We need an unmanned fixed-wing survey aircraft for mapping crews who work forests, pits and pipelines from places without a runway. It should stay up eight hours at about 100 km/h and carry up to 5 kg of camera gear looking straight down. The first camera weighs 1.9 kg. Its body is 80 mm square and 84 mm tall, its lens is 72 mm across and 76 mm long, and it has four M4 threads on a 64 mm square in its lower face.

The crews already own catapults. The fork pulls on two round necks, 9 mm thick and 10 mm long, 212 mm between centres. It pulls at 7 g, lets go at 22 m/s and takes up to 28 kg. Landing is in a 50 m clearing with 15 m trees round it, on rough ground, and the camera has to survive. If the autopilot falls silent, the aircraft must cut its drive and come down gently by itself. Allow for 4 g in gusts, and for hours parked in full summer sun. Span no more than 3.5 m. It travels in a van, so nothing longer than 1.65 m once it's apart, and two people must put it together with hand tools.

We expect to build 40 a year. Aim for 12,000 euros in parts, without the camera. We have an ordinary small-series workshop for metal, wood and plastics, a board assembler, and regular suppliers for castings, mouldings, extrusions, forgings and sheet work. Composite lay-up we'd have to buy in by the hour, and it's dear.

The designer's answer:

**What eight hours, a catapult and a clearing ask**

1. **Mass and load cases.** I size for 25 kg with full tank and 5 kg payload.
   - Catapult: 25 × 9.81 × 7 = 1,720 N.
   - Canopy opening, taken as 8 g: 1,960 N.
   - Gust: 4 g is 981 N of lift.

2. **Petrol.** At a lift-to-drag ratio of 12, drag is about 20 N. At 28 m/s and 65% propeller efficiency that takes 0.87 kW. Eight hours on batteries at 0.2 kWh/kg would need 35 kg, more than the whole aircraft. At 0.45 kg/kWh, petrol needs 3.1 kg. The tank holds about 4.7 litres, or 3.5 kg. A bought 40 cm³ four-stroke gives 3.4 N·m at 6,500 rpm, or 2.3 kW, and drives a 24 × 12 propeller directly.

3. **Parachute.** A 12:1 glide over 15 m trees uses 180 m, so a belly landing doesn't fit the clearing. A 9 m² canopy lowers 25 kg at about 7.5 m/s (drag coefficient 0.8). A blown cushion under the balance point is meant to take the touchdown, about 700 J. Its inflated size and stroke must still be worked out.

**Keeping the propeller away from the lines**

4. **Engine in front, one boom behind.** A pusher propeller would turn where the canopy lines leave, and would need two booms round it. A nose engine leaves the pod's top free and balances the camera. With the first camera, the tank's middle lies 12 mm ahead of the estimated balance point, so burning fuel moves the balance by only about 2 mm. With 5 kg it is about 6 mm.

5. **Wing.** Span is 3.1 m and area about 0.95 m². With a lift coefficient of 1.3, 25 kg stalls near 18 m/s, below the catapult's 22.

6. **Where it comes apart.** A one-piece wing can't meet 1.65 m. Each half slides onto a carbon joiner, 24.9 mm outside and 21 mm inside, and one M5 bolt holds it. Lift spread evenly bends it at the pod's side with 490 × 1.46² / (2 × 1.55), or about 340 N·m, at 4 g. Over a section modulus of 749 mm³ that is 450 MPa. A 6061 tube of this size would yield at about 275, so the joiner is carbon. Outboard, 16 × 2 mm carbon caps on a plywood web take over.

7. **Boom.** A 50 × 48 mm carbon tube with an aluminium spigot in its end enters an aluminium collar by 116 mm, held by one M5 screw. At 120 km/h and a lift coefficient of 0.8, the 0.155 m² tailplane pulls with 84 N. At 0.85 m this gives 71 N·m, or 39 MPa.

**Shells without lay-up**

8. **Formed sheet on plywood.** Laminate would be lighter, but its hours count against the parts price. The pod is 1.9 mm polycarbonate and the wing skins 1.5 mm ABS, vacuum-formed and routed. Laser-cut frames, ribs and webs carry the loads.

9. **Sun on the wing.** Restrained ABS warmed by 30 K sees 2,200 × 0.00008 × 30 = 5.3 MPa. Extra webs keep the skin strips under 55 mm wide. A 52 mm strip buckles at about 6.8 MPa.

10. **Cowl.** It is moulded in PA6-GF30, which stays stiff at higher temperatures than PA12. Its mould opens in two halves without slides, so it stays simple. Against sintering so bulky a piece, I expect that mould to pay even at forty a year. Inside the cowl the exhaust pipe is sleeved in glass fibre, and foil-faced mat lines the plastic beside it.

**Pulling on plywood and plastic**

11. **Launch bar.** Each neck takes 860 N, 50 mm outside the bearer. That is 43 N·m on a 12 mm bar, or 253 MPa. This is too close to 6061's yield, so the bar is 7075-T6.

12. **Two-leg bridle.** A single leg would tilt the aircraft unless it stood right over the balance point, which moves with the payload. Two eyes, ahead of and behind the balance point, bring it down level. The front one is bolted and bonded to a 6 mm keel between two frames. Both stand outside the skin, so no cord bends over an edge.

13. **Parachute lid.** A spring of 0.3 N/mm, squeezed by 137 mm, pushes with 41 N. The latch bolt carries about 23 N of it. With the guide's reactions and friction of 0.3, it needs some 20 N to slide, and the servo gives 40 N.

**Holding the surfaces**

| Surface | Needed at 120 km/h (estimate) | Continuous from servo |
|---|---|---|
| Aileron | 0.5 N·m | 1.2 N·m |
| Elevator half | 0.3 N·m | 0.65 N·m |
| Rudder | 0.2 N·m | 0.65 N·m |

14. **Linkages.** The torque needed is 0.4 × 680 Pa × span × chord², for an aileron 0.4 × 680 × 0.536 × 0.059² = 0.5 N·m. Each surface has its own servo, pushrod and horn. An aileron's 25 mm arm on a 30 mm horn turns 1 N·m into 1.2. The throttle servo has 1 N·m, and the carburettor's friction must be measured. Pin hinges carry the surfaces, and the engine's two main bearings carry the crank.

**Camera, current and fuel**

15. **Camera.** It stands on an aluminium plate under four rubber mounts, behind a belly window, and comes out downward.

16. **Supply.** The average is 3.1 A with the camera on for two thirds of the time, so eight hours take 25 Ah of a 30 Ah, 7.4 V pack. With the camera always on they take 29 Ah. A fused board feeds each load. The recovery circuit has its own 1 Ah battery and a watchdog. A normally open relay cuts the ignition.

17. **Leads and hoses.** Leads run through slots in the frames. Wing and tail plugs engage as the joints close. The shielded spark lead stays ahead of the firewall. The vent hose loops above the fuel, and filler and vent sit low on the left, away from the exhaust.

**Making it, forty a year**

- Vacuum forming and routing: pod halves, wing skins.
- Sintered PA12: fairings, covers, ledges, tail panels, spinner. No tools to pay for, and bosses and seats come free.
- Laser-cut plywood: frames, decks, ribs, webs. Slots and tabs locate them.
- Laser-cut aluminium: bridle fittings, wing locks, latch bolt, horns, plates. Precise holes are drilled.
- Turned aluminium: collar, spigot, launch bar, pitot tube, spinner backplate. The engine beams are milled.
- Stainless exhaust: one bend in the header, sawn tubes, turned caps, brazed.
- Spruce strip: control surfaces, one constant section each.
- Injection-moulded PA6-GF30: cowl, its screw holes drilled in a jig.
- Rotation-moulded HDPE: tank.
- Board assembler: power board.
- Bought: engine, propeller, servos, carbon tubes and strips, parachute, cushion, electronics, hinges, ball links, rubber mounts.

**Putting it together**

1. Build tank, frames, keel and linked latch on the bench. Bond them into the right pod half and close the left.
2. Bond on the root fairings, slide in and bond the joiner's sleeve and the launch bar, screw in the power board, then bond on the radome.
3. Fit engine, exhaust, then cowl.
4. Fit camera, batteries and cushion. Plug in every board lead before the autopilot's tray covers it.
5. Screw in the parachute box and pack it.
6. Build and rig the tail, and push in its boom.
7. Build the wings with leads inside, slide them on and bolt them.
8. Fit propeller and spinner, squeeze the pilot chute under its lid, then weigh and balance.

For service, the latch servo comes out through a window in the bay frame, and each aileron servo comes out with its hatch.

**Check against the brief**

- 5 kg payload: to be tested. Against the 1.9 kg camera it moves the balance about 23 mm aft, where pitch stability must first be worked out.
- Eight hours at 100 km/h: battery capacity met at 25 of 30 Ah, though a camera that is always on takes 29 and needs a larger pack for a proper reserve; fuel to be tested, with about a tenth in reserve.
- Camera and fork interfaces: met, with M4 holes on a 64 mm square, a 73 mm opening for the 72 mm lens, and necks 9 mm thick, 10 mm long and 212 mm between centres.
- 7 g launch: the bar has nearly twice the strength it needs; its plywood joints are to be tested.
- 22 m/s release: to be tested against the 18 m/s stall estimate.
- 28 kg: met on estimate, at 25 kg. The budget with the first camera and without fuel is 17.4 kg, but these shells bring my estimate to 18.3.
- Clearing, rough ground and camera survival: to be tested, once the propeller is kept from striking the ground, the cushion is sized and the canopy's drift in wind is known.
- Silent autopilot: watchdog and relay provided; to be tested.
- 4 g: to be tested under static load.
- Full sun: to be tested. The buckling margin is only about a quarter.
- Span: met, 3.1 m against 3.5.
- Longest piece: met, a wing at about 1.46 m against 1.65.
- Hand tools: met, three M5 screws.
- 12,000 euros: not costed; the parts list must be priced before release. Formed shells, laser-cut plywood and tool-free sintering serve it.

**Weak spots I accept**

- The shells are heavier than laminate.
- The crease round the cowl's cheek is sharp, and the toolmaker should break it.

Two I don't accept. First, an upright blade reaches 190 mm below the belly, and nothing stops the propeller level. A landing may cost one, so it needs a device that parks it level, or folding blades; neither is in the model.

Second, petrol attacks polycarbonate and ABS, rough ground will scratch the two-pack paint that keeps it off, and a cracked shell could bring the aircraft down on someone. The need for shells that stand petrol is missed. Before release, pod and wing skins must change to a sheet that petrol doesn't crack, with its forming, bond to plywood and stiffness in the sun tested; it may cost mass and money. The model doesn't have this change yet: its pod is still polycarbonate and its wing skins are still ABS.

design.py (build123d, millimetres) builds the pieces and their assembly, and ends with product, the parts list, where each made piece names the folder of its shop programs. Its other words: bodies: what moves as one, the first standing still; joins: how the copies of a body hold; joints: a tree, each at 0 in the pose drawn; stops: copies that meet at the end of a range; loops: pins that close a linkage; cables: drawn only; order: each copy with the way it comes from, and how far; show: about six seconds of the product at work; beside: lies by the product; yearly: how many are made in a year; spec: the ratings, loads, sizes and flows of such a product; drives: what moves each axis; tools: tool points with their payload; balances: it walks, flies, swims or balances. Part 1 of 4:

FILE: design.py
"""X runs along the span to the left wing, y aft from the spinner's tip, z up from the belly."""

import math
from functools import cache
from types import SimpleNamespace as Sizes

from build123d import *


GLUE, SEAM = 0.1, 0.08  # a bond line, and how far a half shell stands back from its seam
PRINT_FIT = 0.3  # a sintered hole is that much wider than what goes into it
CUT, KEEP = Mode.SUBTRACT, Mode.INTERSECT
X, Y, Z, HERE = Vector(1, 0, 0), Vector(0, 1, 0), Vector(0, 0, 1), Location()
CLEAR = {2.2: 2.4, 2.9: 3.2, 3: 3.4, 4: 4.5, 5: 5.5, 6: 6.6}  # clearance holes
PILOT = {2.2: 1.7, 2.9: 2.3}  # pilot holes of tapping screws

# y, half width, belly, top, height of the widest line, fullness above and below it, draft at the seam, depth of the exhaust trough
POD = [
    (76, 43, 72, 158, 115, 2, 2, 0, 0),
    (130, 57, 54, 208, 123, 2.2, 2.2, 0.01, 0),
    (200, 71, 38, 261, 142, 2.5, 2.6, 0.03, 0),
    (292, 82, 28, 311, 168, 3.2, 3, 0.06, 18),
    (400, 87, 22, 350, 180, 3.9, 3.2, 0.06, 21),
    (520, 88, 14, 367, 188, 4.3, 3.4, 0.06, 20),
    (620, 88, 8, 365, 188, 4.3, 3.4, 0.06, 16),
    (740, 88, 2, 360, 184, 4.2, 3.4, 0.06, 8),
    (850, 84, 0, 353, 182, 3.7, 3.2, 0.06, 0),
    (965, 68, 44, 340, 215, 3, 2.6, 0.06, 0),
    (1010, 51, 140, 329, 258, 2.3, 2.2, 0.02, 0),
    (1048, 36, 230, 320, 280, 2, 2, 0, 0),
    (1066, 30, 255, 315, 285, 2, 2, 0, 0),
    (1079, 30, 255, 315, 285, 2, 2, 0, 0),
]
WALL, COWL_WALL, LINER = 1.9, 1.7, 4.2  # the skins, and how deep the rings and ledges under them reach
NOSE_Y, COWL_Y, TAPER_Y, NECK_Y, POD_END = POD[0][0], 292, 965, POD[-2][0], POD[-1][0]
TROUGH_HALF = 42
# Under the trough the right flank swells, and carries the cowl's cheek on aft: y and height of the swelling, how far its crest lies under the exhaust, and its reach up and down
SWELL = Sizes(rows=[(NOSE_Y, 0), (215, 0), (262, 12), (COWL_Y, 12), (400, 8), (520, 3), (620, 0), (POD_END, 0)], under=38, up=40, down=90)
HATCH_GAP, HATCH_LEDGE, HATCH_LAP = 0.4, 6, 9
# Hatches: the corners (y, z, radius) of each opening, seen from the side, and the places (y, angle from the top) of its catches
HATCHES = {
    "parachute": Sizes(corners=[(292, 360, 0), (336, 303, 24), (430, 328, 200), (518, 346, 10), (514, 400, 0)], catches=[], tongues=[], fast=None),
    "avionics": Sizes(corners=[(855, 400, 0), (855, 304, 10), (935, 302, 10), (935, 400, 0)], catches=[(862, -24), (862, 24)], tongues=[(926, 0)], fast="magnet"),
    "cushion": Sizes(corners=[(580, -30, 0), (778, -30, 0), (778, 42, 18), (580, 46, 18)], catches=[(589, 160), (589, 200), (769, 160), (769, 200)], tongues=[], fast="magnet"),  # under the centre of gravity
    "camera": Sizes(corners=[(805, -30, 0), (936, -30, 0), (936, 72, 20), (805, 66, 20)], catches=[(814, 155), (814, 205), (926, 155), (926, 205)], tongues=[], fast="screw"),
}
CATCH_DEPTH = 4.2
LEDGE_SCREWS = [(y, side * angle) for side in (1, -1) for y, angle in ((391, 48), (434, 48), (531, 42))]  # round the parachute's hatch
FAIRING_SCREWS = [(589, 58), (603, 53)]  # in the tab at each root fairing's nose
SEAM_DISCS = {32: 7, 20: 4}  # round slots across the seams: diameter and depth
DRAIN_Y = 522  # in the belly, ahead of the bay frame
RADOME = Sizes(y=706, long=232, wide=98, high=17, slope=3, wall=1.5, keeper=722)
ANTENNA_LEAD_Y = 745
COWL_SCREWS = [(283, angle) for angle in (-50, 50, 95, 150, 210)]
RING_Y = 274
COWL_END = COWL_Y - 3 * GLUE
CYLINDER_GAP = Sizes(corners=[(144, 73, 14), (320, 70), (320, 167), (177, 164, 6), (164, 152, 6), (144, 146, 10)], filler=266, play=0.5)
# The cheek over the exhaust header. Its front is open: the cooling air's inlet, which leans back
INLET = Sizes(y=160, z=160, lean=29)
# distance aft of the inlet, x of the flat side, how far the hood over the header stands out of that, bottom, top, fullness above and below
CHEEK = [
    (0, 79, 0, 160, 223, 2.6, 3),
    (8, 86.5, 0.2, 155, 229, 3, 3.6),
    (18, 90.5, 1.6, 148, 233.5, 3.7, 4.4),
    (32, 92.2, 4.5, 140, 236, 4.4, 5.2),
    (60, 93, 7, 130, 237.5, 4.8, 6),
    (160, 95, 10, 115, 240, 4.8, 6),
]
HOOD = Sizes(z=213, half=38, root=36, mid=190)  # its crest and half height; where the cheek's sections end inside the cowl, and their widest line
CHEEK_SCREWS = [(274, 176), (262, 171)]  # y, z
# The triangular ramp that leads to the inlet: its tip, how its floor runs out (aft) and overhangs, how its sill rises, the radius between the two
RAMP = Sizes(tip=(-42.5, 105, 148), out=1.2, overhang=9, rise=12, corner=14)

# ---- Frames and decks, plywood
PLY, FIREWALL = 4, 6
FIREWALL_Y, BAY_FRAME_Y, SPAR_FRAME_Y, TANK_FRAME_Y, BOOM_FRAME_Y = 300, 540, 699, 790, 949  # front faces
FLOOR_Z, TANK_FLOOR_Z, CAMERA_DECK_Z, DECK_Z = 110, 72, 120, 226  # upper faces
TAB, TAB_X, SLOT_PLAY = 24, 34, 0.2
BEARER = Sizes(x=54, high=28, tab=14)
DECK_HALF = 62
CABLE_WAY = Sizes(x=75, z=180, wide=10, high=32)
LATCH_LEAD, BLOWER_LEAD, TETHER = (-52, 322), (68, 776), (30, 566)  # holes: in the spar frame, and two in the tank floor
LAUNCH_BAR = Sizes(y=804, z=208, d=12, long=232, neck=9, groove=10, head=5)
SWITCHES = [(345, 250), (566, 280)]  # master and ignition, on the left, far ahead of the catapult's fork: y, z
# The tank is filled and vents outside, in a nylon cup low on the left, away from the exhaust; its lip drips clear of the skin
FUEL_PANEL = Sizes(y=510, z=74, d=44, wall=1.8, base=(54, 57), flange=5, lip=86, valve=5, spout=-16)
VENT = Sizes(x=22, y=526, top=290)  # the vent's hose loops above the fuel
LEAD_HOLE, HOSE_HOLE = (54, 212), (-14, 58)  # in the firewall
GROMMET = Sizes(hole=16, bore=9, d=19, lip=2)
# The parachute's bridle has a leg to each side of the centre of gravity, so the aircraft comes down level. Both eyes stand out of the skin, so no leg bends over an edge
EYE = Sizes(d=8, bevel=1)
ANCHOR = Sizes(x=11, thick=5, y=573, z=376, r=10, foot=[(563, 316, 5), (625, 316, 5), (625, 353, 5), (583, 358, 3)], screws=[(571, 324), (617, 324), (617, 345), (573, 348)])
KEEL = Sizes(x=ANCHOR.x + ANCHOR.thick + GLUE, thick=6, z=312, tabs=(320, 344), tab=12)  # it carries the front eye, between bay frame and spar frame
BRIDLE = Sizes(thick=3, z=322, screws=12, eye=29, r=9, foot=[(21, -9, 5), (21, 5, 4), (9, 13, 3)])  # the rear eye's plate, behind the boom frame
CORD = Sizes(d=4, y=490, front=15, rear=18, shoulder=31.5)  # where the legs rise from the pack, and their angles on the skin

# ---- Fuel, recovery, camera and electrics
TANK = Sizes(wide=120, long=240, high=188, z=169, corner=20, wall=3, neck=40, neck_long=12, neck_z=218, mouth=25, play=4, collar=20, pads=(600, 750))
PAD = 3
TANK_Y = BAY_FRAME_Y + PLY + PAD
BATTERY = Sizes(y=353, size=(88, 66, 72), strap=20, webbing=1.5, plug=28)
BACKUP = Sizes(size=(30, 66, 15), plug=-22)  # on top of it, in the same strap
XT60, XT30 = (16, 8, 8), (10, 5, 6)
PARACHUTE = Sizes(y=446, size=(112, 112, 140))
# Its box is as high as the pack and leaves the shell bare above; only the rear wall rises further, to keep the canopy off the fuel hoses
BOX = Sizes(size=(117, 115), rim=250, back=(16, 310), wall=1.2, base=2, corner=8, screws=49)
TEE_NUT = Sizes(barrel=5.5, long=3.5, flange=13)
# The pilot chute's spring, 0.3 N/mm, is squeezed to 93 between pack and lid: it presses with 41 N, and throws the lid with 2.8 J
PILOT_CHUTE = Sizes(y=428, d=80, free=230, seat=12, slope=11.3)
# The lid's two hooks are arcs about its front lip, so they roll off the ledge's knuckles as it swings up
LID = Sizes(lip=(322, 321.5), knuckle=12, hook=3, reach=50, xs=(14, 28), keel=(3, 8), keel_end=501, notch=(20, 33))
CUSHION = Sizes(y=679, size=(100, 156, 48), tether=593)
CAMERA = Sizes(y=866, body=80, high=84, lens=72, lens_long=76, bolts=32, plate=3, mounts=(52, 28), window=76, window_z=16, socket=56, plug=(14, 16))
SOFT_MOUNT = Sizes(d=15, high=15, thread=4, stud=10)
BOARD = Sizes(y=900, size=(100, 56), thick=1.6, holes=(45, 23), low=10, high=30)
# the middles of its plugs
PLUGS = {"ailerons": (-31, -22.5), "radio": (-17, -22.5), "ignition switch": (-8, -22.5), "engine": (5, -22.5), "latch": (20, -22.5), "cushion": (33, -22),
         "battery": (43, -6), "backup": (43, 9), "camera": (27, 22.5), "tail": (7, 22.5), "autopilot": (-23, 22.5)}
TRAY, GEL = 2, 5
AUTOPILOT = (72, 44, 22)
UNIT = Sizes(size=(60, 40, 20), lugs=36, lug=2)  # the cases of the ignition unit and the radio
IGNITION_Z, RADIO_Y = 256, 838
LATCH = Sizes(tip=507, end=566, high=5, leg=556, eye=348, travel=11, lug=(538, 546), guide=(526, 580), foot=4, screws=[(-32, 19), (-12, 19)], access=12)

# ---- Engine, propeller and exhaust
THRUST_Z, DRIVE_Y = 115, 67
PROP_ANGLE = 21
CYLINDER_Y, HEAD_TOP = 188, 36
LUGS = Sizes(half=4, z=40, y=(174, 202))
BEAM = Sizes(thick=12, wide=14, nose=162, foot=44, screws=(12, 36))
ISOLATOR = Sizes(d=25, high=25, thread=6, stud=18)
ISOLATORS = [(x, z) for z in (95, 176) for x in (-42, 42)]
MOUNT_PLATE = 5
MOUNT_Y = FIREWALL_Y - ISOLATOR.high - MOUNT_PLATE
THROTTLE_X, THROTTLE_SWING = -36, 80
PROP = Sizes(hub=38, thick=20, shaft=8, washer=(30, 3))
# radius, chord, thickness, blade angle
BLADE = [(12, 28, 15, 22), (45, 31, 11, 31), (90, 40, 8, 27), (140, 44, 6, 19), (205, 39, 4.5, 13.5), (260, 29, 3, 10.5), (293, 17, 2, 9.5), (305, 6, 1.2, 9)]
SPINNER = Sizes(d=88, long=74, wall=2, seat=80, rim=10, web=3, rim_bore=70, slot=36, screws=(50, 130, 230, 310))
EXHAUST_FROM, EXHAUST_TO, PORT_Y = Vector(-82, 288, 209), Vector(-108, 600, 176), 206
HEADER = Sizes(d=16, wall=1, bend=32, end=116, wrap=2.5, bare=11)  # lengths along the exhaust count from EXHAUST_FROM
HEAT_MAT = Sizes(cheek=1.5, trough=0.8, half=26, ys=(296, 800))  # foil-faced glass mat, between the exhaust and the plastic shells
FLANGE = Sizes(thick=3, screws=15, wide=22, gasket=0.5)
GUARD = Sizes(start=14, long=24, d=23, grooves=(6, 15), groove=(3, 1))
SLEEVE = Sizes(start=88, long=56, d=27, bore=15.5, clips=(10, 46), band=9)
SILENCER = Sizes(start=158, long=164, d=35, wall=1, spigot=34, cap=6, plug=8, baffle=80)
TAIL_PIPE = Sizes(d=20, wall=1, long=180)
HANGER = Sizes(y=603, thick=3, ring=46, mount_y=589, mount_z=232, tab=18)

# ---- Wing, in its own frame: x along the span, y from the leading edge, z from the chord
WING_Y, WING_Z, DIHEDRAL, INCIDENCE = 600, 283, 1.3, 2
ROOT_X, TIP_X, HALF_SPAN, ROOT_CHORD, TIP_CHORD = 110, 1460, 1550, 328, 288
THICK, CAMBER, SKIN = 0.13, 0.03, 1.5
# x, leading edge's set-back, share of the thickness
TIP = [(TIP_X + 2 * GLUE, 0, 1), (1480, 0, 1), (1498, 0, 0.98), (1515, 1, 0.9), (1530, 3, 0.74), (1542, 7, 0.5), (HALF_SPAN, 16, 0.16)]
TIP_PLUG = 12
FILLET = [(ROOT_X - 2 * GLUE, 0), (100, 1.5), (90, 5), (80, 11), (70, 18), (58, 26)]  # x, flare
RIB, ROOT_RIB = 3, 6
AILERON_X = 917
RIBS = [ROOT_X, 200, 360, 560, 770, AILERON_X - RIB, 1100, 1280]  # inboard faces
SPAR = Sizes(y=104, cap=(16, 2), end=TIP_X - TIP_PLUG - 2, hose=460)
REAR_SPAR = 6
# Four more webs, at these shares of the chord, keep the skins' panels under 55 wide: they buckle at 7 MPa, and 30 K of sun gives 5
WEB = Sizes(front=0.16, middle=0.5, aft=0.665, trailing=0.825, thick=2, pitch=65, post=14, edge=6, relief=10, over_servo=16)
JOINER = Sizes(y=84.7, z=11.7, d=24.9, bore=21, sleeve=27, sleeve_bore=25, reach=370)
DOWEL = Sizes(y=212, z=8, d=6, long=24)
WING_LOCK = Sizes(y=250, z=6.5, thick=5, wide=16, long=25, head=(8, 36), screw=-15, grip=6)  # a tongue through the root rib, bolted from below
WING_PLUG = Sizes(y=150, z=9, size=(22, 9, 12), hole=16)
SERVO_PLUG = Sizes(y=134, z=5, size=(14, 8, 10), rib=6)  # beside the servo's hatch
PLUG_NOSE = 7  # how far a plug enters its socket
PANEL = Sizes(y=187, size=(90, 66), corner=9, ledge=5, lap=7, thick=1.8, x={"right": 266, "left": 700})
SERVO_HATCH = Sizes(x=1171, y=156, size=(88, 72), corner=6)
PITOT = Sizes(x=815, z=0.5, d=9, bore=3, out=78, seat=22, notch=(16, 10))
STATIC = Sizes(bore=6.5, end=54, holes=51, hole=1, plenum=4, hose=6.5, core=(2.8, 2.2), core_ends=(-42, 72))  # the static pressure's way, round the pitot's core

# ---- Boom and tail. Panels in their own frames: x outward from the boom's axis, y aft
BOOM = Sizes(z=285, d=50, wall=1, start=994, end=1885)
# The boom's socket. Its ring stands behind the pod's neck, with a groove between them
COLLAR = Sizes(end=1090, ring=58, groove=1.5, land=55.9, d=54, nose=52, bore=50.1, flange=(44, 3), seat=48, lead_in=0.8, spot=(10, 0.4))
SPIGOT = Sizes(head=20, plug=40, bore=38, screw=984)
TAIL_CONE = [(1790, 26.4), (1830, 28), (1900, 28.5), (2000, 27.5), (2070, 23), (2112, 14), (2130, 4)]  # y, radius
TAIL_THICK, TAIL_WALL = 0.09, 1.4
# root and tip: x, leading edge, trailing edge; spar and pin: y, reach; the side of the servo's cover (1 is the horn's), and its edges from the hinge
TAILPLANE = Sizes(root=(30, 1797, 2075), tip=(405, 1941, 2075), span=(34, 382), horn=125, spar=(1926, 270), pin=(1992, 60), ribs=(79, 139, 200, 262, 325), lead=1895, side=-1, cover=(-89, -37))
FIN = Sizes(root=(30, 1833, 2111), tip=(290, 2030, 2139), span=(36, 266), horn=110, spar=(1958, 142), pin=(2030, 48), ribs=(58, 134, 200), lead=1925, side=1, cover=(-114, -34))
TAIL_SPAR, TAIL_PIN, FIN_FOOT = 8, 4, 16  # the fin's spars reach that far below the boom's axis
SERVO_COVER = Sizes(xs=(-56, 30), corner=6, screws=[(-50, -62), (24, -62)])  # flush, under the tailplane and on the fin's left; from the horn
# The blister over a tail servo's arm, open aft for the pushrod: y from the hinge, width, and height over the chord
BLISTER = Sizes(x=4, rows=[(-103, 6, 9), (-96, 14, 16.5), (-86, 19.5, 23), (-74, 21, 26), (-62, 21, 26.5), (-50, 20.5, 26.5), (-38, 19.5, 26)], slot=((-2.5, 11.5), (-86, -52)), access=5)

# ---- Control surfaces, hinges and linkages
HINGE = Sizes(gap=2.2, shank=3, long=20, knuckle=4, pocket=7, sunk=2.6)
# chord from the hinge, half thickness at the shoulder, the horn's reach, hinges along it, travel each way
AILERON = Sizes(chord=59, half=8.7, horn=30, hinges=(-235, -80, 80, 235), travel=25, droop=30, slope=4.5, z=4.9, x=1188, half_long=268)
ELEVATOR = Sizes(chord=53, half=4.6, horn=22, hinges=(-66, 45, 130, 232), travel=25)
RUDDER = Sizes(chord=53, half=4.4, horn=22, hinges=(-58, 45, 128), travel=25)
HORN = Sizes(thick=3, foot=(9, 29), eye=4.5, tap=2)
# Servos lie behind their arms: z = 0 is the arm's middle, x runs along the case
SERVO = Sizes(case=(-10, 30), wide=20, top=-5, seat=-18, flange=2.5, bottom=-44, ears=7, holes=[(x, y) for x in (-14, 34) for y in (-5, 5)], arm=25, spline=6)
SLIM_SERVO = Sizes(case=(-8, 22), wide=10, top=-4, bottom=-39, lug=1, holes=[(-11.5, -12), (25.5, -31)], arm=18, spline=5)
ARM = 3
LINK = Sizes(ball=5.5, long=7, eye=9, wide=4, shank=5.5, reach=20, bare=10)
LONG_LINK, SHORT_LINK = 90, 70


# ======================================================================== frames and features


def frame(origin, z=Z, x=None):
    return Location(Plane(origin=origin, z_dir=z) if x is None else Plane(origin=origin, x_dir=x, z_dir=z))


def point(place, x=0, y=0, z=0):
    return (place * Pos(x, y, z)).position


def way(place, axis):
    return point(place, *axis) - place.position


def across(v):
    return Vector(-v.X, v.Y, v.Z)


def opposite(place, flip="y"):
    """The same place on the other side of the aircraft, for a piece that is symmetric in, or mirrored along, its own axis flip."""
    return frame(across(place.position), across(way(place, Z)) * (-1 if flip == "z" else 1), across(way(place, X)) * (-1 if flip == "x" else 1))


def pair(place, flip="y"):
    return [place, opposite(place, flip)]


def round_(place, d, z0, z1, mode=Mode.ADD):
    """A boss, or with CUT a hole, along the z of that place."""
    with Locations(place * Pos(0, 0, (z0 + z1) / 2)):
        Cylinder(d / 2, abs(z1 - z0), mode=mode)


def block(place, xs, ys, zs, mode=Mode.ADD):
    with Locations(place * Pos(sum(xs) / 2, sum(ys) / 2, sum(zs) / 2)):
        Box(abs(xs[1] - xs[0]), abs(ys[1] - ys[0]), abs(zs[1] - zs[0]), mode=mode)


def prism(place, sketch, z0, z1, mode=Mode.ADD):
    extrude(place * Pos(0, 0, z0) * sketch, amount=z1 - z0, dir=way(place, Z), mode=mode)


def outline(corners, grow=0):
    """A sketch through corners (u, v) or (u, v, radius), grown all round."""
    with BuildSketch() as sketch:
        Polygon(*[c[:2] for c in corners], align=None)
        for u, v, *radius in corners:
            if radius and radius[0]:
                fillet(sketch.vertices().sort_by_distance((u, v, 0))[0], radius[0])
        if grow:
            offset(amount=grow, kind=Kind.INTERSECTION)
    return sketch.sketch


def rounded(size, corner, grow=0):
    with BuildSketch() as sketch:
        RectangleRounded(size[0] + 2 * grow, size[1] + 2 * grow, corner + grow)
    return sketch.sketch


def hexagon(flats):
    with BuildSketch() as sketch:
        RegularPolygon(flats / 2, 6, major_radius=False)
    return sketch.sketch


def turned(profile):
    """A piece turned about z from corners (radius, z)."""
    with BuildPart() as part:
        revolve(Plane.XZ * outline(profile), Axis.Z)
    return part.part


def drilled(d, depth):
    """A blind hole down from z = 0, with the point of a 118 degree drill."""
    return turned([(0, 0), (0, -depth - d / 2 / math.tan(math.radians(59))), (d / 2, -depth), (d / 2, 0)])


def tube(d, bore, long):
    with BuildPart() as part:
        round_(HERE, d, 0, long)
        round_(HERE, bore, 0, long, CUT)
    return part.part


def mirrored(piece):
    with BuildPart() as part:
        add(mirror(piece, Plane.YZ, mode=Mode.PRIVATE))
    return part.part


def spline(points):
    return Edge.make_spline(points, parameters=list(range(len(points))))


def band(one, other):
    """Two curves that run side by side, closed at both ends."""
    return Wire([spline(one), Edge.make_line(one[-1], other[-1]), spline(other[::-1]), Edge.make_line(other[0], one[0])])


def steps(a, b, step):
    count = max(math.ceil(abs(b - a) / step), 1)
    return [a + (b - a) * k / count for k in range(count + 1)]


def smooth(rows, at):
    """The row at that place, on curves that pass through the given rows and never overshoot them."""
    k = min(max(sum(row[0] <= at for row in rows) - 1, 0), len(rows) - 2)
    rates = lambda i: [(b - a) / (rows[i + 1][0] - rows[i][0]) for a, b in zip(rows[i][1:], rows[i + 1][1:])]
    slopes = lambda i: [2 * p * q / (p + q) if p * q > 0 else 0 for p, q in zip(rates(max(i - 1, 0)), rates(min(i, len(rows) - 2)))]
    h = rows[k + 1][0] - rows[k][0]
    t = (at - rows[k][0]) / h
    return [(1 + 2 * t) * (1 - t) ** 2 * a + t * (1 - t) ** 2 * h * p + t * t * (3 - 2 * t) * b + t * t * (t - 1) * h * q for a, b, p, q in zip(rows[k][1:], rows[k + 1][1:], slopes(k), slopes(k + 1))]


SIDE_VIEW = Location(Plane.YZ)  # sketch in y and z, extrude along x


def front_view(y):
    """Sketch in x and z; its own z points forward."""
    return frame((0, y, 0), -Y, X)


# ======================================================================== the pod's surface

pod_row = cache(lambda y: smooth(POD, y))
swell = cache(lambda y: smooth(SWELL.rows, y)[0])
POD_STATIONS = [*steps(COWL_Y, TAPER_Y, 16)[:-1], *steps(TAPER_Y, NECK_Y - 24, 8)[:-1], *steps(NECK_Y - 24, POD_END, 4)]


def hump(off):
    """1 in the middle, and nothing from -1 and 1 outward."""
    return max(1 - off * off, 0) ** 3


def exhaust_at(y):
    return EXHAUST_FROM + (EXHAUST_TO - EXHAUST_FROM) * ((y - EXHAUST_FROM.Y) / (EXHAUST_TO.Y - EXHAUST_FROM.Y))


def pod_point(y, angle):
    """The skin at y, so many degrees from the top toward the left side."""
    half, belly, top, mid, full_top, full_belly, draft, trough = pod_row(y)
    c, s = math.cos(math.radians(angle)), math.sin(math.radians(angle))
    power, high = (full_top, top - mid) if c > 0 else (full_belly, mid - belly)
    r = (abs(c) ** power + abs(s) ** power) ** (-1 / power)
    x = half * r * s
    z = mid + (high - draft * abs(x)) * r * c
    if x < 0:
        off = z - exhaust_at(y).Z
        x += trough * hump(off / TROUGH_HALF) - swell(y) * hump((off + SWELL.under) / (SWELL.up if off > -SWELL.under else SWELL.down))
    return Vector(x, y, z)


def pod_normal(y, angle):
    return (pod_point(y, angle + 0.01) - pod_point(y, angle - 0.01)).cross(pod_point(y + 0.1, angle) - pod_point(y - 0.1, angle)).normalized()


def pod_under(y, angle, depth):
    """The point of the same section that lies that deep under the skin."""
    n = pod_normal(y, angle)
    return pod_point(y, angle) - Vector(n.X, 0, n.Z) * (depth / (1 - n.Y**2))


def on_pod(y, angle, depth=0):
    """A place on the skin: z outward, y aft."""
    n = pod_normal(y, angle)
    return frame(pod_point(y, angle) - n * depth, n, Y.cross(n))


def pod_angle(y, reached, depth=0, side=1):
    """The first angle from the top at which the point that deep under the skin has reached a place."""
    low, high = 0, 180
    for _ in range(30):
        angle = (low + high) / 2
        low, high = (low, angle) if reached(pod_under(y, side * angle, depth)) else (angle, high)
    return side * angle


def pod_half_width(y, z, depth=0, side=1):
    return abs(pod_under(y, pod_angle(y, lambda p: p.Z <= z, depth, side), depth).X)


def pod_roof(y, x, depth=0):
    return pod_under(y, pod_angle(y, lambda p: p.X >= x, depth), depth).Z


def on_flank(y, z, depth=0):
    """The place on the left skin at that height."""
    return on_pod(y, pod_angle(y, lambda p: p.Z <= z), depth)


def pod_curve(y, side, depth=0, seam=0):
    """Half a section, from the top seam to the belly seam."""
    points = [pod_under(y, side * angle, depth) for angle in steps(0, 180, 4.5)]
    return [Vector(side * seam, y, p.Z) if k in (0, len(points) - 1) else p for k, p in enumerate(points)]


def pod_wire(y, depth):
    return Wire([spline(pod_curve(y, 1, depth)), spline(pod_curve(y, -1, depth)[::-1])])


@cache
def pod_body(y0, y1, depth=0):
    return Solid.make_loft([pod_wire(y, depth) for y in steps(y0, y1, 16)])


def pod_section(y, thick):
    """The sketch of a frame that fits inside the skin from y to y + thick."""
    sides = []
    for side in (1, -1):
        front, back = (pod_curve(at, side, WALL + 1.5 * GLUE) for at in (y, y + thick))
        inner = [b if pod_normal(y + thick / 2, side * angle).Y > 0 else a for a, b, angle in zip(front, back, steps(0, 180, 4.5))]
        sides.append(spline([Vector(p.X, p.Z) for p in inner][::side]))
    return Face(Wire(sides))


# ======================================================================== the cheek's surface

INLET_AT = Pos(0, INLET.y, INLET.z) * Rot(-INLET.lean, 0, 0)  # y aft, square to the inlet


def inlet_y(z):
    return INLET.y + (z - INLET.z) * math.tan(math.radians(INLET.lean))


def cheek_point(aft, angle):
    """The skin that far aft of the inlet, so many degrees from the top of its section."""
    side, hood, bottom, top, full_top, full_bottom = smooth(CHEEK, aft)
    c, s = math.cos(math.radians(angle)), math.sin(math.radians(angle))
    power, high = (full_top, top - HOOD.mid) if c > 0 else (full_bottom, HOOD.mid - bottom)
    r = (abs(c) ** power + abs(s) ** power) ** (-1 / power)
    z = HOOD.mid + high * r * c
    return Vector(-HOOD.root - (side - HOOD.root + hood * hump((z - HOOD.z) / HOOD.half)) * r * s, inlet_y(z) + aft, z)


def cheek_normal(aft, angle):
    return (cheek_point(aft + 0.1, angle) - cheek_point(aft - 0.1, angle)).cross(cheek_point(aft, angle + 0.01) - cheek_point(aft, angle - 0.01)).normalized()


def cheek_under(aft, angle, depth):
    """The point of the same section that lies that deep under the skin."""
    n, square = cheek_normal(aft, angle), way(INLET_AT, Y)
    return cheek_point(aft, angle) - (n - square * n.dot(square)) * (depth / (1 - n.dot(square) ** 2))


def on_cheek(y, z):
    """The place on its flat side at that height: z outward."""
    aft = y - inlet_y(z)
    angle = min(steps(60, 140, 0.2), key=lambda a: abs(cheek_point(aft, a).Z - z))
    return frame(cheek_point(aft, angle), cheek_normal(aft, angle))


@cache
def cheek_body(depth):
    curves = [[cheek_under(CHEEK[-1][0] * share**1.5, angle, depth) for angle in steps(0, 180, 5)] for share in steps(0, 1, 0.05)]
    return Solid.make_loft([Wire([spline(curve), Edge.make_line(curve[-1], curve[0])]) for curve in curves])


# ======================================================================== aerofoils


def foil(chord, u, side, thick=THICK, camber=CAMBER, edge=SKIN + SEAM):
    """Height of a NACA four-digit section with a blunt trailing edge, at the share u of its chord; side 1 is the upper."""
    half = 5 * thick * (0.2969 * math.sqrt(u) - 0.126 * u - 0.3516 * u**2 + 0.2843 * u**3 - 0.1036 * u**4)
    mean = camber * (1 - ((u - 0.4) / (0.4 if u < 0.4 else 0.6)) ** 2)
    return chord * (mean + side * half) + side * edge * u


def foil_curve(x, nose, chord, side, depth=0, end=1.0, start=0.0, **shape):
    """Points from the nose aft on one side of a section, that deep under its surface."""
    points = []
    for s in steps(math.sqrt(start), math.sqrt(end), (math.sqrt(end) - math.sqrt(start)) / 23.5):
        a, b = max(s - 1e-4, 0) ** 2, (s + 1e-4) ** 2
        along = Vector(0, chord * (b - a), foil(chord, b, side, **shape) - foil(chord, a, side, **shape)).normalized()
        inward = Y if s == 0 else -Z * side if s > 0.9999 else Vector(0, along.Z, -along.Y) * side
        points.append(Vector(x, nose + chord * s * s, foil(chord, s * s, side, **shape)) + inward * depth)
    return points


def foil_wire(*section, **shape):
    upper, lower = (foil_curve(*section, side, **shape) for side in (1, -1))
    return band(upper, lower) if shape.get("start") else Wire([spline(upper), Edge.make_line(upper[-1], lower[-1]), spline(lower[::-1])])


def chord(x):
    return ROOT_CHORD + (TIP_CHORD - ROOT_CHORD) * (x - ROOT_X) / (TIP_X - ROOT_X)


def wing_z(x, y, side, depth=0):
    slope = (foil(chord(x), (y + 0.1) / chord(x), side) - foil(chord(x), y / chord(x), side)) / 0.1
    return foil(chord(x), y / chord(x), side) - side * depth * math.hypot(1, slope)


def on_wing(x, y, side, depth=0):
    """A place on the wing's skin: z outward, x along the span."""
    p = lambda dx, dy: Vector(x + dx, y + dy, wing_z(x + dx, y + dy, side))
    n = (p(1, 0) - p(-1, 0)).cross(p(0, 1) - p(0, -1)).normalized() * side
    return frame(p(0, 0) - n * depth, n, p(1, 0) - p(-1, 0))


def wing_layer(x, side, outer, inner):
    """The layer between two depths under one skin, round a hatch at x."""
    return Solid.make_loft([band(*(foil_curve(at, 0, chord(at), side, depth, 0.8, 0.3) for depth in (outer, inner))) for at in (x - 70, x + 70)], True)


def skin_curve(x, side, depth):
    points = foil_curve(x, 0, chord(x), side, depth)
    return [Vector(x, depth, side * SEAM), *points[1:]]


def panel_section(panel, x):
    """x, leading edge and chord of a tail panel."""
    share = (x - panel.root[0]) / (panel.tip[0] - panel.root[0])
    nose, tail = (a + (b - a) * share for a, b in zip(panel.root[1:], panel.tip[1:]))
    return x, nose, tail - nose


TAIL_FOIL = dict(thick=TAIL_THICK, camber=0, edge=0.8)


def panel_body(panel, x0, x1, depth=0, start=0.0, end=1.0):
    return Solid.make_loft([foil_wire(*panel_section(panel, x), depth=depth, start=start, end=end, **TAIL_FOIL) for x in (x0, x1)], True)


def panel_z(panel, at):
    _, nose, long = panel_section(panel, at.X)
    return foil(long, (at.Y - nose) / long, 1, **TAIL_FOIL)


# ======================================================================== where things are

WING = Pos(0, WING_Y, WING_Z) * Rot(0, -DIHEDRAL, 0) * Rot(-INCIDENCE, 0, 0)  # the left one
TAILPLANE_AT = Pos(0, 0, BOOM.z)
FIN_AT = frame((0, 0, BOOM.z), -X, Z)  # mirrored as it stands, so that its servo is on the left
JOINER_AT = point(WING, ROOT_X, JOINER.y, JOINER.z)
DOWEL_AT = point(WING, ROOT_X, DOWEL.y, DOWEL.z)
WING_LOCK_AT = Pos(point(WING, ROOT_X + ROOT_RIB / 2, WING_LOCK.y, WING_LOCK.z)) * Rot(-INCIDENCE, 0, 0)  # level, like the joiner
WING_LEAD_AT = point(WING, ROOT_X - 25, WING_PLUG.y, WING_PLUG.z)
SHAFT = frame((0, DRIVE_Y, THRUST_Z), -Y, X) * Rot(0, 0, -PROP_ANGLE)  # z forward from the drive washer, x along a blade
EXHAUST = frame(EXHAUST_FROM, EXHAUST_TO - EXHAUST_FROM, Z.cross(EXHAUST_TO - EXHAUST_FROM))
PORT = Pos(exhaust_at(PORT_Y).X, PORT_Y, THRUST_Z + HEAD_TOP)
BOOM_AT = frame((0, 0, BOOM.z), Y, Z)  # z aft, x up
DECK_TOP = pod_point(LATCH.guide[0], 0).Z + GLUE
HANGER_X = -pod_half_width(HANGER.mount_y, HANGER.mount_z, side=-1)
CAMERA_Z = CAMERA_DECK_Z - PLY - SOFT_MOUNT.high  # the face that the camera stands on
BOARD_Z = DECK_Z + BOARD.low
TRAY_Z = BOARD_Z + BOARD.thick + BOARD.high
CHEEK_PLACES = [on_cheek(*screw) for screw in CHEEK_SCREWS]
RADOME_AT = Pos(0, RADOME.y, pod_point(RADOME.y, 0).Z - 1) * Rot(-RADOME.slope, 0, 0)
PILOT_CHUTE_AT = Pos(0, PILOT_CHUTE.y, pod_point(PILOT_CHUTE.y, 0).Z) * Rot(PILOT_CHUTE.slope, 0, 0)  # on the shut lid
TAIL_PLUG_AT = frame((0, BOOM.start - SPIGOT.head, BOOM.z), Y, X)
COLLAR_AT = BOOM_AT * Rot(0, 0, 90)  # z aft, x to the left, where the boom's screw is
BOOM_SCREW = frame((COLLAR.d / 2 - COLLAR.spot[1], 0, SPIGOT.screw), X)  # on the collar
ACCESS = [on_flank(LATCH.leg, LATCH.eye), on_flank(SPIGOT.screw, BOOM.z)]  # to the latch's link screw and the boom's screw
BRIDLE_AT = frame((0, BOOM_FRAME_Y + PLY, BRIDLE.z), Y, -X)  # z aft from the frame


def along_x(p):
    return frame((0, p.Y, p.Z), X, Y)


def corners_of(x, y):
    return [(a * x, b * y) for b in (-1, 1) for a in (-1, 1)]


def hinge_frame(p, q, x):
    """On the line from p to q, at x: its own x along the hinge, y aft."""
    return frame(p + (q - p) * ((x - p.X) / (q.X - p.X)), Z, q - p)


def tail_hinge(panel, surface):
    return hinge_frame(*(Vector(x, tail - surface.chord, 0) for x, _, tail in (panel.root, panel.tip)), panel.horn)


AILERON_HINGE = hinge_frame(*(Vector(x, chord(x) - AILERON.chord, AILERON.z) for x in (AILERON_X, TIP_X)), AILERON.x)
AILERON_SERVO = AILERON_HINGE * Pos(0, -LONG_LINK, -1.7) * Rot(3, 0, 0) * SIDE_VIEW
TAIL_SERVO = Pos(0, -SHORT_LINK, 0) * SIDE_VIEW  # from the hinge
THROTTLE_Y = MOUNT_Y + SERVO.seat
THROTTLE_AT = frame((THROTTLE_X, THROTTLE_Y, THRUST_Z), -Y, X) * Rot(0, 0, -THROTTLE_SWING / 2)  # at idle
THROTTLE_SERVO = frame((THROTTLE_X, THROTTLE_Y, THRUST_Z + LONG_LINK), -Y, X)
LATCH_SERVO = frame((0, LATCH.leg + LATCH.travel / 2 + SHORT_LINK, LATCH.eye - SERVO.arm), X, Y)


def linkage(servo, arm, eye, long, toward):
    """The places of a servo's arm and of the pushrod from it to the eye of a lever; the arm points roughly toward."""
    axis, reach = way(servo, Z), eye - servo.position
    u, along = reach.normalized(), (arm**2 - long**2 + reach.length**2) / (2 * reach.length)
    v = axis.cross(u) * math.copysign(1, axis.cross(u).dot(toward))
    tip = servo.position + u * along + v * math.sqrt(arm**2 - along**2)
    lift = axis * ((ARM + LINK.long) / 2)
    ends = [frame(tip + lift, axis, eye - tip), frame(eye + lift, axis, tip - eye)]
    return Sizes(servo=servo, arm=frame(servo.position, axis, tip - servo.position), ends=ends, rod=frame(point(ends[0], LINK.bare), tip - eye, axis), hinge=None)


def control(hinge, surface, servo, arm, long, side, angle=0):
    """A control surface on its hinge, turned down by angle, with its horn on that side, its hinge points and its linkage."""
    place = hinge * Rot(-angle, 0, 0)
    horn = place * frame((0, 0, 0), X * side, Y)
    link = linkage(servo, arm, point(horn, 0, surface.horn), long, way(hinge, Z) * side)
    link.hinge, link.surface, link.horn = hinge, place, horn
    link.forks, link.eyes = ([at * Pos(x, 0, 0) for x in surface.hinges] for at in (hinge, place))
    return link


def opposite_control(link):
    flipped = {key: opposite(getattr(link, key), "z") for key in ("surface", "horn")} | {key: opposite(getattr(link, key)) for key in ("servo", "arm", "rod")}
    return Sizes(**flipped, hinge=opposite(link.hinge, "x"), ends=[opposite(p) for p in link.ends], forks=[opposite(p, "z") for p in link.forks], eyes=[opposite(p, "z") for p in link.eyes])


def tail_control(at, panel, surface):
    hinge = at * tail_hinge(panel, surface)
    return control(hinge, surface, hinge * TAIL_SERVO, SLIM_SERVO.arm, SHORT_LINK, 1)


LINKS = {"left aileron": control(WING * AILERON_HINGE, AILERON, WING * AILERON_SERVO, SERVO.arm, LONG_LINK, -1, AILERON.slope + AILERON.droop)}
LINKS["right aileron"] = opposite_control(LINKS["left aileron"])
LINKS["throttle"] = linkage(THROTTLE_SERVO, SERVO.arm, point(THROTTLE_AT, SERVO.arm), LONG_LINK, X)
LINKS["latch"] = linkage(LATCH_SERVO, SERVO.arm, Vector(0, LATCH.leg, LATCH.eye), SHORT_LINK, Z)
LINKS["left elevator"] = tail_control(TAILPLANE_AT, TAILPLANE, ELEVATOR)
LINKS["right elevator"] = opposite_control(LINKS["left elevator"])
LINKS["rudder"] = opposite_control(tail_control(FIN_AT, FIN, RUDDER))
SURFACES = [name for name, link in LINKS.items() if link.hinge]


# ======================================================================== pod shell


def pod_holes(side):
    """y, z and diameter of the holes straight across that half."""
    holes = [(JOINER_AT.Y, JOINER_AT.Z, JOINER.sleeve + 2 * GLUE), (WING_LEAD_AT.Y, WING_LEAD_AT.Z, WING_PLUG.hole), (LAUNCH_BAR.y, LAUNCH_BAR.z, LAUNCH_BAR.d + 2 * GLUE)]
    return [*holes, (FUEL_PANEL.y, FUEL_PANEL.z, FUEL_PANEL.d) if side > 0 else (HANGER.mount_y, HANGER.mount_z, CLEAR[4])]


def skin_holes(side):
    """Place and diameter of the holes that are square to that half's skin."""
    screws = [(on_pod(y, side * angle), CLEAR[2.2]) for y, angle in LEDGE_SCREWS + FAIRING_SCREWS if angle > 0]
    return screws + ([*[(on_flank(*p), 12.5) for p in SWITCHES], *[(place, LATCH.access) for place in ACCESS]] if side > 0 else [])


def seam_slots(side):
    """Centre (y, z), diameter, reach from the seam and open side of the round slots: for the latch bolt, the antenna's lead, the bridle's eyes and the drain."""
    slots = [(LATCH.leg + LATCH.travel / 2, 32, 3, 1), (ANTENNA_LEAD_Y, 32, 3, 1), *[(ANCHOR.y, 32, KEEL.x + 0.3, 1)] * (side > 0),
             (BRIDLE_AT.position.Y + BRIDLE.thick / 2, 20, BRIDLE.r + 0.4, 1), (DRAIN_Y, 20, 3, -1)]
    return [(y, pod_point(y, 90 - 90 * up).Z + up * (d / 2 - SEAM_DISCS[d]), d, reach, up) for y, d, reach, up in slots]


def pod_half(side):
    with BuildPart() as part:
        add(Solid.make_loft([band(*(pod_curve(y, side, depth, SEAM) for depth in (0, WALL))) for y in POD_STATIONS]))
        with BuildSketch(Plane.YZ):
            for hatch in HATCHES.values():
                add(outline(hatch.corners))
            for y, z, d in pod_holes(side):
                with Locations((y, z)):
                    Circle(d / 2)
        extrude(amount=100, both=True, mode=CUT)
        for y, z, d, reach, _ in seam_slots(side):
            round_(along_x(Vector(0, y, z)), d, -side, side * reach, CUT)
        for place, d in skin_holes(side):
            round_(place, d, -WALL - 2, 1, CUT)
    return part.part


def make_pod_left():
    return pod_half(1)


def make_pod_right():
    return pod_half(-1)


def ramp(depth):
    """What the ramp takes from the cowl, up to the inlet."""
    x, y, z = RAMP.tip
    out, overhang, rise = (math.tan(math.radians(angle)) for angle in (RAMP.out, RAMP.overhang, RAMP.rise))
    with BuildPart() as part:
        section = outline([(x, z, RAMP.corner), (x - 100 * overhang, z + 100), (-100, z + 100), (-100, z + 2)], depth)
        extrude(front_view(y) * section, amount=120, dir=(-out - overhang * rise, 1, rise), both=True)
        block(INLET_AT, (-150, 0), (4, 200), (-150, 150), CUT)
    return part.part


@cache
def cowl_body(depth):
    """The cowl as a solid, or with depth the room inside it."""
    with BuildPart() as part:
        add(pod_body(NOSE_Y + depth, COWL_Y + 2 + 2 * depth, depth))
        add(ramp(depth), mode=CUT)
        add(cheek_body(depth))
        block(HERE, (-150, 150), (COWL_END + depth, 400), (0, 400), CUT)
    return part.part


def cowl_openings():
    """For the cylinder and for the drive hub."""
    with BuildPart() as part:
        prism(SIDE_VIEW, outline(CYLINDER_GAP.corners), -150, -20)
        round_(SHAFT, 56, -15, 0)
    return part.part


def cowl_holes():
    return [*[(on_pod(*screw), CLEAR[2.9]) for screw in COWL_SCREWS], *[(place, CLEAR[2.2]) for place in CHEEK_PLACES]]


def make_cowl():
    with BuildPart() as part:
        add(cowl_body(0))
        add(cowl_body(COWL_WALL), mode=CUT)
        add(cowl_openings(), mode=CUT)
        for place, d in cowl_holes():
            round_(place, d, -4, 1, CUT)
    return part.part


def cheek_lug(wide):
    with BuildSketch() as sketch:
        SlotCenterPoint(*CHEEK_SCREWS, wide)
    return sketch.sketch


def make_cheek_liner():
    with BuildPart() as part:
        add(cheek_body(COWL_WALL + GLUE))
        add(cheek_body(COWL_WALL + GLUE + HEAT_MAT.cheek), mode=CUT)
        low, front, lug = 168, 10, (253, 188)
        prism(SIDE_VIEW, outline([(inlet_y(low) + front, low), (lug[0], low), (*lug, 5), (COWL_END - 1, lug[1]), (COWL_END - 1, 250), (inlet_y(250) + front, 250)]), -150, -77, KEEP)
    return part.part


def make_trough_liner():
    def section(y):
        top, bottom = (pod_angle(y, lambda p: p.Z <= exhaust_at(y).Z + dz, side=-1) for dz in (HEAT_MAT.half, -HEAT_MAT.half))
        angles = [top + (bottom - top) * k / 12 for k in range(13)]
        return band(*([pod_under(y, angle, -off) for angle in angles] for off in (2 * GLUE, 2 * GLUE + HEAT_MAT.trough)))

    with BuildPart() as part:
        add(Solid.make_loft([section(y) for y in steps(*HEAT_MAT.ys, 16)]))
    return part.part


def make_nose_ring():
    gap = CYLINDER_GAP
    with BuildPart() as filler:  # closes the cylinder's gap behind the engine
        add(pod_body(gap.filler, COWL_END))
        prism(SIDE_VIEW, outline(gap.corners, -gap.play), -100, -20, KEEP)
    with BuildPart() as part:
        add(pod_body(RING_Y, FIREWALL_Y - GLUE, WALL + 1.5 * GLUE))
        add(filler.part)
        add(pod_body(gap.filler - 2, FIREWALL_Y + 2, LINER), mode=CUT)
        lug = CHEEK_PLACES[1].position.X + COWL_WALL + 1  # for the cheek's screws
        prism(SIDE_VIEW, cheek_lug(9), lug, lug + 6)
        for y, angle in COWL_SCREWS:
            round_(on_pod(y, angle), 8, -11, -3)
            round_(on_pod(y, angle), PILOT[2.9], -11, 0, CUT)
        for place in CHEEK_PLACES:
            round_(place, 6, -7, -COWL_WALL - 2 * GLUE)
            round_(place, PILOT[2.2], -10, 0, CUT)
    return part.part


def radome_body(depth):
    rows = [(-14, -1.5), (-4, 0), (4, 2.5), (10, 9), (14, 19), (RADOME.high - 0.8, 31), (RADOME.high, 43)]  # height, set-in
    wires = []
    for z, inset in rows:
        a, b = RADOME.wide / 2 - inset - depth * (z < 12), RADOME.long / 2 - inset * 1.3 - depth * (z < 12)
        turns = [(math.cos(math.radians(t)), math.sin(math.radians(t))) for t in range(0, 360, 10)]
        ring = [Vector(a * c, b * s) * (abs(c) ** 3.4 + abs(s) ** 3.4) ** (-1 / 3.4) + Z * (z - depth) for c, s in turns]
        wires.append(Wire([Edge.make_spline(ring, periodic=True, parameters=list(range(len(ring) + 1)))]))
    return Solid.make_loft(wires).moved(RADOME_AT)


def on_skin(y, angle):
    """Where a leg of the bridle lies."""
    return on_pod(y, angle, -CORD.d / 2 - 0.5)


def make_radome():
    keeper = on_skin(RADOME.keeper, CORD.shoulder)  # a lip that keeps the bridle's rear leg until the canopy pulls it out
    with BuildPart() as part:
        add(radome_body(0))
        block(keeper, (-8, 4), (-5, 5), (-4, 5))
        round_(keeper * Rot(90, 0, 0), CORD.d + 0.6, -6, 6, CUT)
        block(keeper, (-1.6, 1.6), (-6, 6), (0, 6), CUT)
        add(radome_body(RADOME.wall), mode=CUT)
        block(RADOME_AT, (-12, 12), (-12, 12), (RADOME.high - 5, RADOME.high - 1.2))  # the antenna's seat
        add(pod_body(RADOME.y - 130, RADOME.y + 130, -GLUE), mode=CUT)
    return part.part


@cache
def fairing_tab(wide):
    first, last = (Vector(p.Y, p.Z) for p in (pod_point(*screw) for screw in FAIRING_SCREWS))
    with BuildSketch() as sketch:
        SlotCenterPoint((first + last) / 2, last, wide)
    return sketch.sketch


def make_root_fairing_left():
    def flared(rows, depth, end):
        return Solid.make_loft([foil_wire(x, 0, ROOT_CHORD + flare / 2, depth=depth - flare, end=end) for x, flare in rows]).moved(WING)

    plug = WING * Pos(0, WING_PLUG.y, WING_PLUG.z) * SIDE_VIEW
    lock = WING_LOCK
    bolt = WING_LOCK_AT * Pos(lock.screw, 0, -lock.thick / 2)
    with BuildPart() as tab:
        prism(SIDE_VIEW, fairing_tab(15), 0, ROOT_X)
        add(pod_body(WING_Y - 40, WING_Y + 30, -1.3), mode=KEEP)
    with BuildPart() as room:
        add(flared([(ROOT_X - 3, 0.3), *FILLET[1:-1], (FILLET[-1][0] - 2, FILLET[-1][1])], 1.8, 0.92))
        for at, d in ((JOINER_AT, JOINER.sleeve + 6), (DOWEL_AT, DOWEL.d + 6)):
            round_(along_x(at), d, 0, ROOT_X, CUT)
        block(WING_LOCK_AT, (-60, 0), (-lock.wide / 2 - 3, lock.wide / 2 + 3), (-50, lock.thick / 2 + 4), CUT)
        block(plug, (-14, 14), (-7, 7), (ROOT_X - WING_PLUG.size[2] - 2, ROOT_X), CUT)
    with BuildPart() as part:
        add(flared(FILLET, 0, 1))
        add(tab.part)
        add(room.part, mode=CUT)
        add(pod_body(WING_Y - 40, WING_Y + ROOT_CHORD + 30, -GLUE), mode=CUT)
        block(WING_LOCK_AT, (-lock.long - 1, 0), (-lock.wide / 2 - PRINT_FIT, lock.wide / 2 + PRINT_FIT), (-lock.thick / 2, lock.thick / 2 + 0.5), CUT)
        round_(bolt, CLEAR[5], -lock.grip, lock.thick + 2.5, CUT)
        round_(bolt, 10, -40, -lock.grip, CUT)
        for screw in FAIRING_SCREWS:
            round_(on_pod(*screw), CLEAR[2.2], -1, 2, CUT)
            round_(on_pod(*screw), 4.8, 1.2, 6, CUT)
        round_(along_x(JOINER_AT), JOINER.sleeve + PRINT_FIT, 0, ROOT_X + 2, CUT)
        round_(along_x(DOWEL_AT), DOWEL.d + PRINT_FIT, ROOT_X - 18, ROOT_X + 2, CUT)
        prism(plug, rounded(WING_PLUG.size, 2, PRINT_FIT / 2), ROOT_X - 20, ROOT_X + 2, CUT)
    return part.part


def make_root_fairing_right():
    return mirrored(make_root_fairing_left())


def make_fairing_backer_left():
    """Inside the skin; the tab's screws bite in it."""
    with BuildPart() as part:
        prism(SIDE_VIEW, fairing_tab(11), 0, ROOT_X)
        add(pod_body(WING_Y - 40, WING_Y + 30, WALL + 1.5 * GLUE), mode=KEEP)
        add(pod_body(WING_Y - 42, WING_Y + 32, LINER), mode=CUT)
        for place in (on_pod(*screw) for screw in FAIRING_SCREWS):
            round_(place, 6, -9, -3)
            round_(place, PILOT[2.2], -9, 0, CUT)
    return part.part


def make_fairing_backer_right():
    return mirrored(make_fairing_backer_left())


# ======================================================================== hatches


def hatch_ends(hatch):
    ys = [corner[0] for corner in hatch.corners]
    return max(min(ys) - HATCH_LAP - 3, FIREWALL_Y + FIREWALL + 1), max(ys) + HATCH_LAP + 3


def ledge(name):
    """The frame under an opening, which its cover lies on."""
    hatch = HATCHES[name]
    y0, y1 = hatch_ends(hatch)
    with BuildPart() as part:
        add(pod_body(y0, y1, WALL + 1.5 * GLUE))
        add(pod_body(y0 - 2, y1 + 2, LINER), mode=CUT)
        prism(SIDE_VIEW, outline(hatch.corners, HATCH_LAP), -100, 100, KEEP)
        prism(SIDE_VIEW, outline(hatch.corners, -HATCH_LEDGE), -100, 100, CUT)
        for place in (on_pod(*c) for c in hatch.catches):
            round_(place, 17, -CATCH_DEPTH - (4.5 if hatch.fast == "magnet" else 8), -3)
            round_(place, 13, -CATCH_DEPTH, 0, CUT)
            round_(place, *((8 + PRINT_FIT, -CATCH_DEPTH - 3 - GLUE) if hatch.fast == "magnet" else (PILOT[2.9], -15)), 0, CUT)
    return part.part

def cover(name):
    hatch = HATCHES[name]
    y0, y1 = hatch_ends(hatch)
    with BuildPart() as part:
        add(pod_body(y0, y1))
        add(pod_body(y0 - 2, y1 + 2, WALL), mode=CUT)
        prism(SIDE_VIEW, outline(hatch.corners, -HATCH_GAP), -100, 100, KEEP)
        for place in (on_pod(*c) for c in hatch.catches):
            round_(place, 11, -CATCH_DEPTH, -1)
            if hatch.fast == "magnet":
                round_(place, 8 + PRINT_FIT, -CATCH_DEPTH, 3 + GLUE - CATCH_DEPTH, CUT)
            else:
                round_(place, CLEAR[2.9], -CATCH_DEPTH, 0, CUT)
                round_(place, 6.2, -2, 1, CUT)
        for y, angle in hatch.tongues:  # they hook under the nearer end of the ledge
            out = 1 if y > (y0 + y1) / 2 else -1
            block(on_pod(y, angle), (-7, 7), (-7 * out, -4 * out), (-7, -1))
            block(on_pod(y, angle), (-7, 7), (-7 * out, 8 * out), (-7, -LINER - 0.8))
    return part.part


LIP_AXIS = along_x(Vector(0, *LID.lip))


def make_parachute_ledge():
    with BuildPart() as knuckles:
        for side in (-1, 1):
            round_(LIP_AXIS, 2 * LID.knuckle, side * LID.xs[0], side * LID.xs[1])
        block(LIP_AXIS, (-3, 20), (-20, 20), (-50, 50), KEEP)
        add(pod_body(FIREWALL_Y, LID.lip[0] + 30, WALL + 3 * GLUE), mode=KEEP)
    with BuildPart() as part:
        add(ledge("parachute"))
        add(knuckles.part)
        for place in (on_pod(*screw) for screw in LEDGE_SCREWS):
            prism(place * Pos(0, -5), rounded((12, 22), 5), -LINER - 0.5, -WALL - 0.7)  # an ear for each screw
            round_(place, 6, -8, -WALL - 2 * GLUE)
            round_(place, PILOT[2.2], -8, 0, CUT)
    return part.part


def make_avionics_ledge():
    return ledge("avionics")


def make_cushion_ledge():
    return ledge("cushion")


def make_camera_ledge():
    return ledge("camera")


def make_parachute_lid():
    inner, crown = LID.knuckle + HATCH_GAP, pod_point(LID.keel_end, 0).Z
    with BuildPart() as underside:
        for side in (-1, 1):
            round_(LIP_AXIS, 2 * (inner + LID.hook), side * LID.xs[0], side * LID.xs[1])
        round_(LIP_AXIS, 2 * inner, -50, 50, CUT)
        block(LIP_AXIS * Rot(0, 0, -LID.reach), (0, 20), (0, 20), (-50, 50), KEEP)
        round_(PILOT_CHUTE_AT, PILOT_CHUTE.d, -PILOT_CHUTE.seat, 0)  # the spring's seat
        seat_end = point(PILOT_CHUTE_AT, 0, PILOT_CHUTE.d / 2 - 2, -LID.keel[1])
        prism(SIDE_VIEW, outline([(seat_end.Y, seat_end.Z), (LID.keel_end, crown - LID.keel[1] / 2), (LID.keel_end, crown), (seat_end.Y - 2, crown)]), -LID.keel[0] / 2, LID.keel[0] / 2)
        round_(PILOT_CHUTE_AT, PILOT_CHUTE.d - 6, -PILOT_CHUTE.seat, 5, CUT)
        add(pod_body(FIREWALL_Y, LID.keel_end + 5, 1), mode=KEEP)
    with BuildPart() as part:
        add(cover("parachute"))
        add(underside.part)
        block(HERE, LID.notch, (CORD.y, BAY_FRAME_Y), (300, 400), CUT)  # the bridle's legs leave here
    return part.part


def make_avionics_cover():
    return cover("avionics")


TETHER_EYE = Pos(0, CUSHION.tether, pod_point(CUSHION.tether, 180).Z + 6)


def make_cushion_door():
    with BuildPart() as part:
        add(cover("cushion"))
        block(TETHER_EYE, (-1.5, 1.5), (-4, 4), (-5, 4))
        round_(TETHER_EYE * SIDE_VIEW, 3, -2, 2, CUT)
    return part.part


def make_blanking_plug():  # it closes the way to a screw
    r = LATCH.access / 2
    return turned([(0, -3), (r - 0.5, -3), (r + 0.1, -WALL), (r + 0.1, 0), (r + 2, 0), (r + 1, 1), (0, 1)])


def make_camera_cover():
    axis = Pos(0, CAMERA.y, 0)
    with BuildPart() as seat:
        round_(axis, CAMERA.window + 4, -5, CAMERA.window_z + 2)
        add(pod_body(CAMERA.y - 48, CAMERA.y + 48, 1), mode=KEEP)
    with BuildPart() as part:
        add(cover("camera"))
        add(seat.part)
        round_(axis, CAMERA.window - 8, -5, 40, CUT)
        round_(axis, CAMERA.window + PRINT_FIT, CAMERA.window_z, 40, CUT)
    return part.part


def make_window():
    with BuildPart() as part:
        round_(HERE, CAMERA.window, 0, 2)
    return part.part


# ======================================================================== frames and decks

BEARER_Z = DECK_Z - PLY - BEARER.high / 2


def window(centre, size, corner):
    with Locations(centre):
        RectangleRounded(*size, corner, mode=CUT)


def holes(centres, d):
    with Locations(*centres):
        Circle(d / 2, mode=CUT)


def deck_slots(z):
    with Locations((-TAB_X, z - PLY / 2), (TAB_X, z - PLY / 2)):
        Rectangle(TAB + SLOT_PLAY, PLY + SLOT_PLAY, mode=CUT)


def bearer_slots():
    with Locations((-BEARER.x, BEARER_Z), (BEARER.x, BEARER_Z)):
        Rectangle(PLY + SLOT_PLAY, BEARER.tab + SLOT_PLAY, mode=CUT)


def cable_way():
    window((CABLE_WAY.x, CABLE_WAY.z), (CABLE_WAY.wide, CABLE_WAY.high), 4)


def keel_slots():
    with Locations(*[(KEEL.x + KEEL.thick / 2, z) for z in KEEL.tabs]):
        Rectangle(KEEL.thick + SLOT_PLAY, KEEL.tab + SLOT_PLAY, mode=CUT)


def make_grommet():
    bore, neck, r, lip = GROMMET.bore / 2, GROMMET.hole / 2, GROMMET.d / 2, GROMMET.lip
    half = [(neck, FIREWALL / 2), (r, FIREWALL / 2), (r - 1, FIREWALL / 2 + lip), (bore, FIREWALL / 2 + lip)]
    return turned([*[(r, -z) for r, z in half[::-1]], *half])


def make_firewall():
    with BuildPart() as part:
        with BuildSketch():
            add(pod_section(FIREWALL_Y, FIREWALL))
            holes(ISOLATORS, CLEAR[ISOLATOR.thread])
            holes([(-UNIT.lugs, IGNITION_Z), (UNIT.lugs, IGNITION_Z)], CLEAR[3])
            holes([LEAD_HOLE, HOSE_HOLE], GROMMET.hole)
            deck_slots(FLOOR_Z)
        extrude(amount=FIREWALL / 2, both=True)
    return part.part


def make_bay_frame():
    with BuildPart() as part:
        with BuildSketch():
            add(pod_section(BAY_FRAME_Y, PLY))
            window((-27, 310), (70, 76), 18)  # the latch's servo is changed through it
            holes([(0, TANK.neck_z)], TANK.neck + 2 * TANK.play)
            keel_slots()
            deck_slots(FLOOR_Z)
            deck_slots(TANK_FLOOR_Z)
            cable_way()
        extrude(amount=PLY / 2, both=True)
    return part.part


def make_spar_frame():
    with BuildPart() as part:
        with BuildSketch():
            add(pod_section(SPAR_FRAME_Y, PLY))
            with Locations((0, TANK_FLOOR_Z - PLY)):
                Rectangle(200, 100, align=(Align.CENTER, Align.MAX), mode=CUT)
            window((0, 0), (TANK.wide + 2 * PAD, 2 * (TANK.z + PAD) + TANK.high), TANK.corner + PAD)  # an arch over the tank's foam collar
            holes([LATCH_LEAD], 14)
            keel_slots()
            holes([(x, LATCH_SERVO.position.Z + dz) for x, dz in LATCH.screws], CLEAR[3])
            cable_way()
        extrude(amount=PLY / 2, both=True)
    return part.part


def make_tank_frame():
    with BuildPart() as part:
        with BuildSketch():
            add(pod_section(TANK_FRAME_Y, PLY))
            window((0, 290), (130, 80), 26)
            deck_slots(TANK_FLOOR_Z)
            deck_slots(CAMERA_DECK_Z)
            bearer_slots()
            cable_way()
        extrude(amount=PLY / 2, both=True)
    return part.part


def make_boom_frame():
    with BuildPart() as part:
        with BuildSketch():
            add(pod_section(BOOM_FRAME_Y, PLY))
            holes([(0, BOOM.z)], COLLAR.nose + 2 * GLUE)
            holes([(side * BRIDLE.screws, BRIDLE.z) for side in (-1, 1)], CLEAR[5])
            window((0, 168), (80, 48), 18)
            window((0, 90), (50, 40), 18)
            deck_slots(CAMERA_DECK_Z)
            bearer_slots()
        extrude(amount=PLY / 2, both=True)
    return part.part


def deck(y0, y1, z, front_tab, gap=3 * GLUE):
    """The sketch of a deck from wall to wall between two frames, with its tabs."""
    ys = steps(y0 + GLUE, y1 - GLUE, 40)
    edges = [(side * min(pod_half_width(y, at, WALL + gap, side) for at in (z, z - PLY)), y) for side in (1, -1) for y in ys[::side]]
    with BuildSketch() as sketch:
        Polygon(*edges, align=None)
        with Locations(*[(x, (y0 - front_tab + y1 + PLY) / 2) for x in (-TAB_X, TAB_X)]):
            Rectangle(TAB, y1 + PLY - y0 + front_tab - 2 * GLUE)
    return sketch.sketch


STRAP_Y = [BATTERY.y + side * (BATTERY.size[1] + BATTERY.webbing) / 2 for side in (-1, 1)]
CAMERA_MOUNTS = [(x, CAMERA.y + y) for x, y in corners_of(*CAMERA.mounts)]
BOARD_POSTS = [(x, BOARD.y + y) for x, y in corners_of(*BOARD.holes)]
BOX_SCREWS = [(x, PARACHUTE.y + y) for x, y in corners_of(BOX.screws, BOX.screws)]
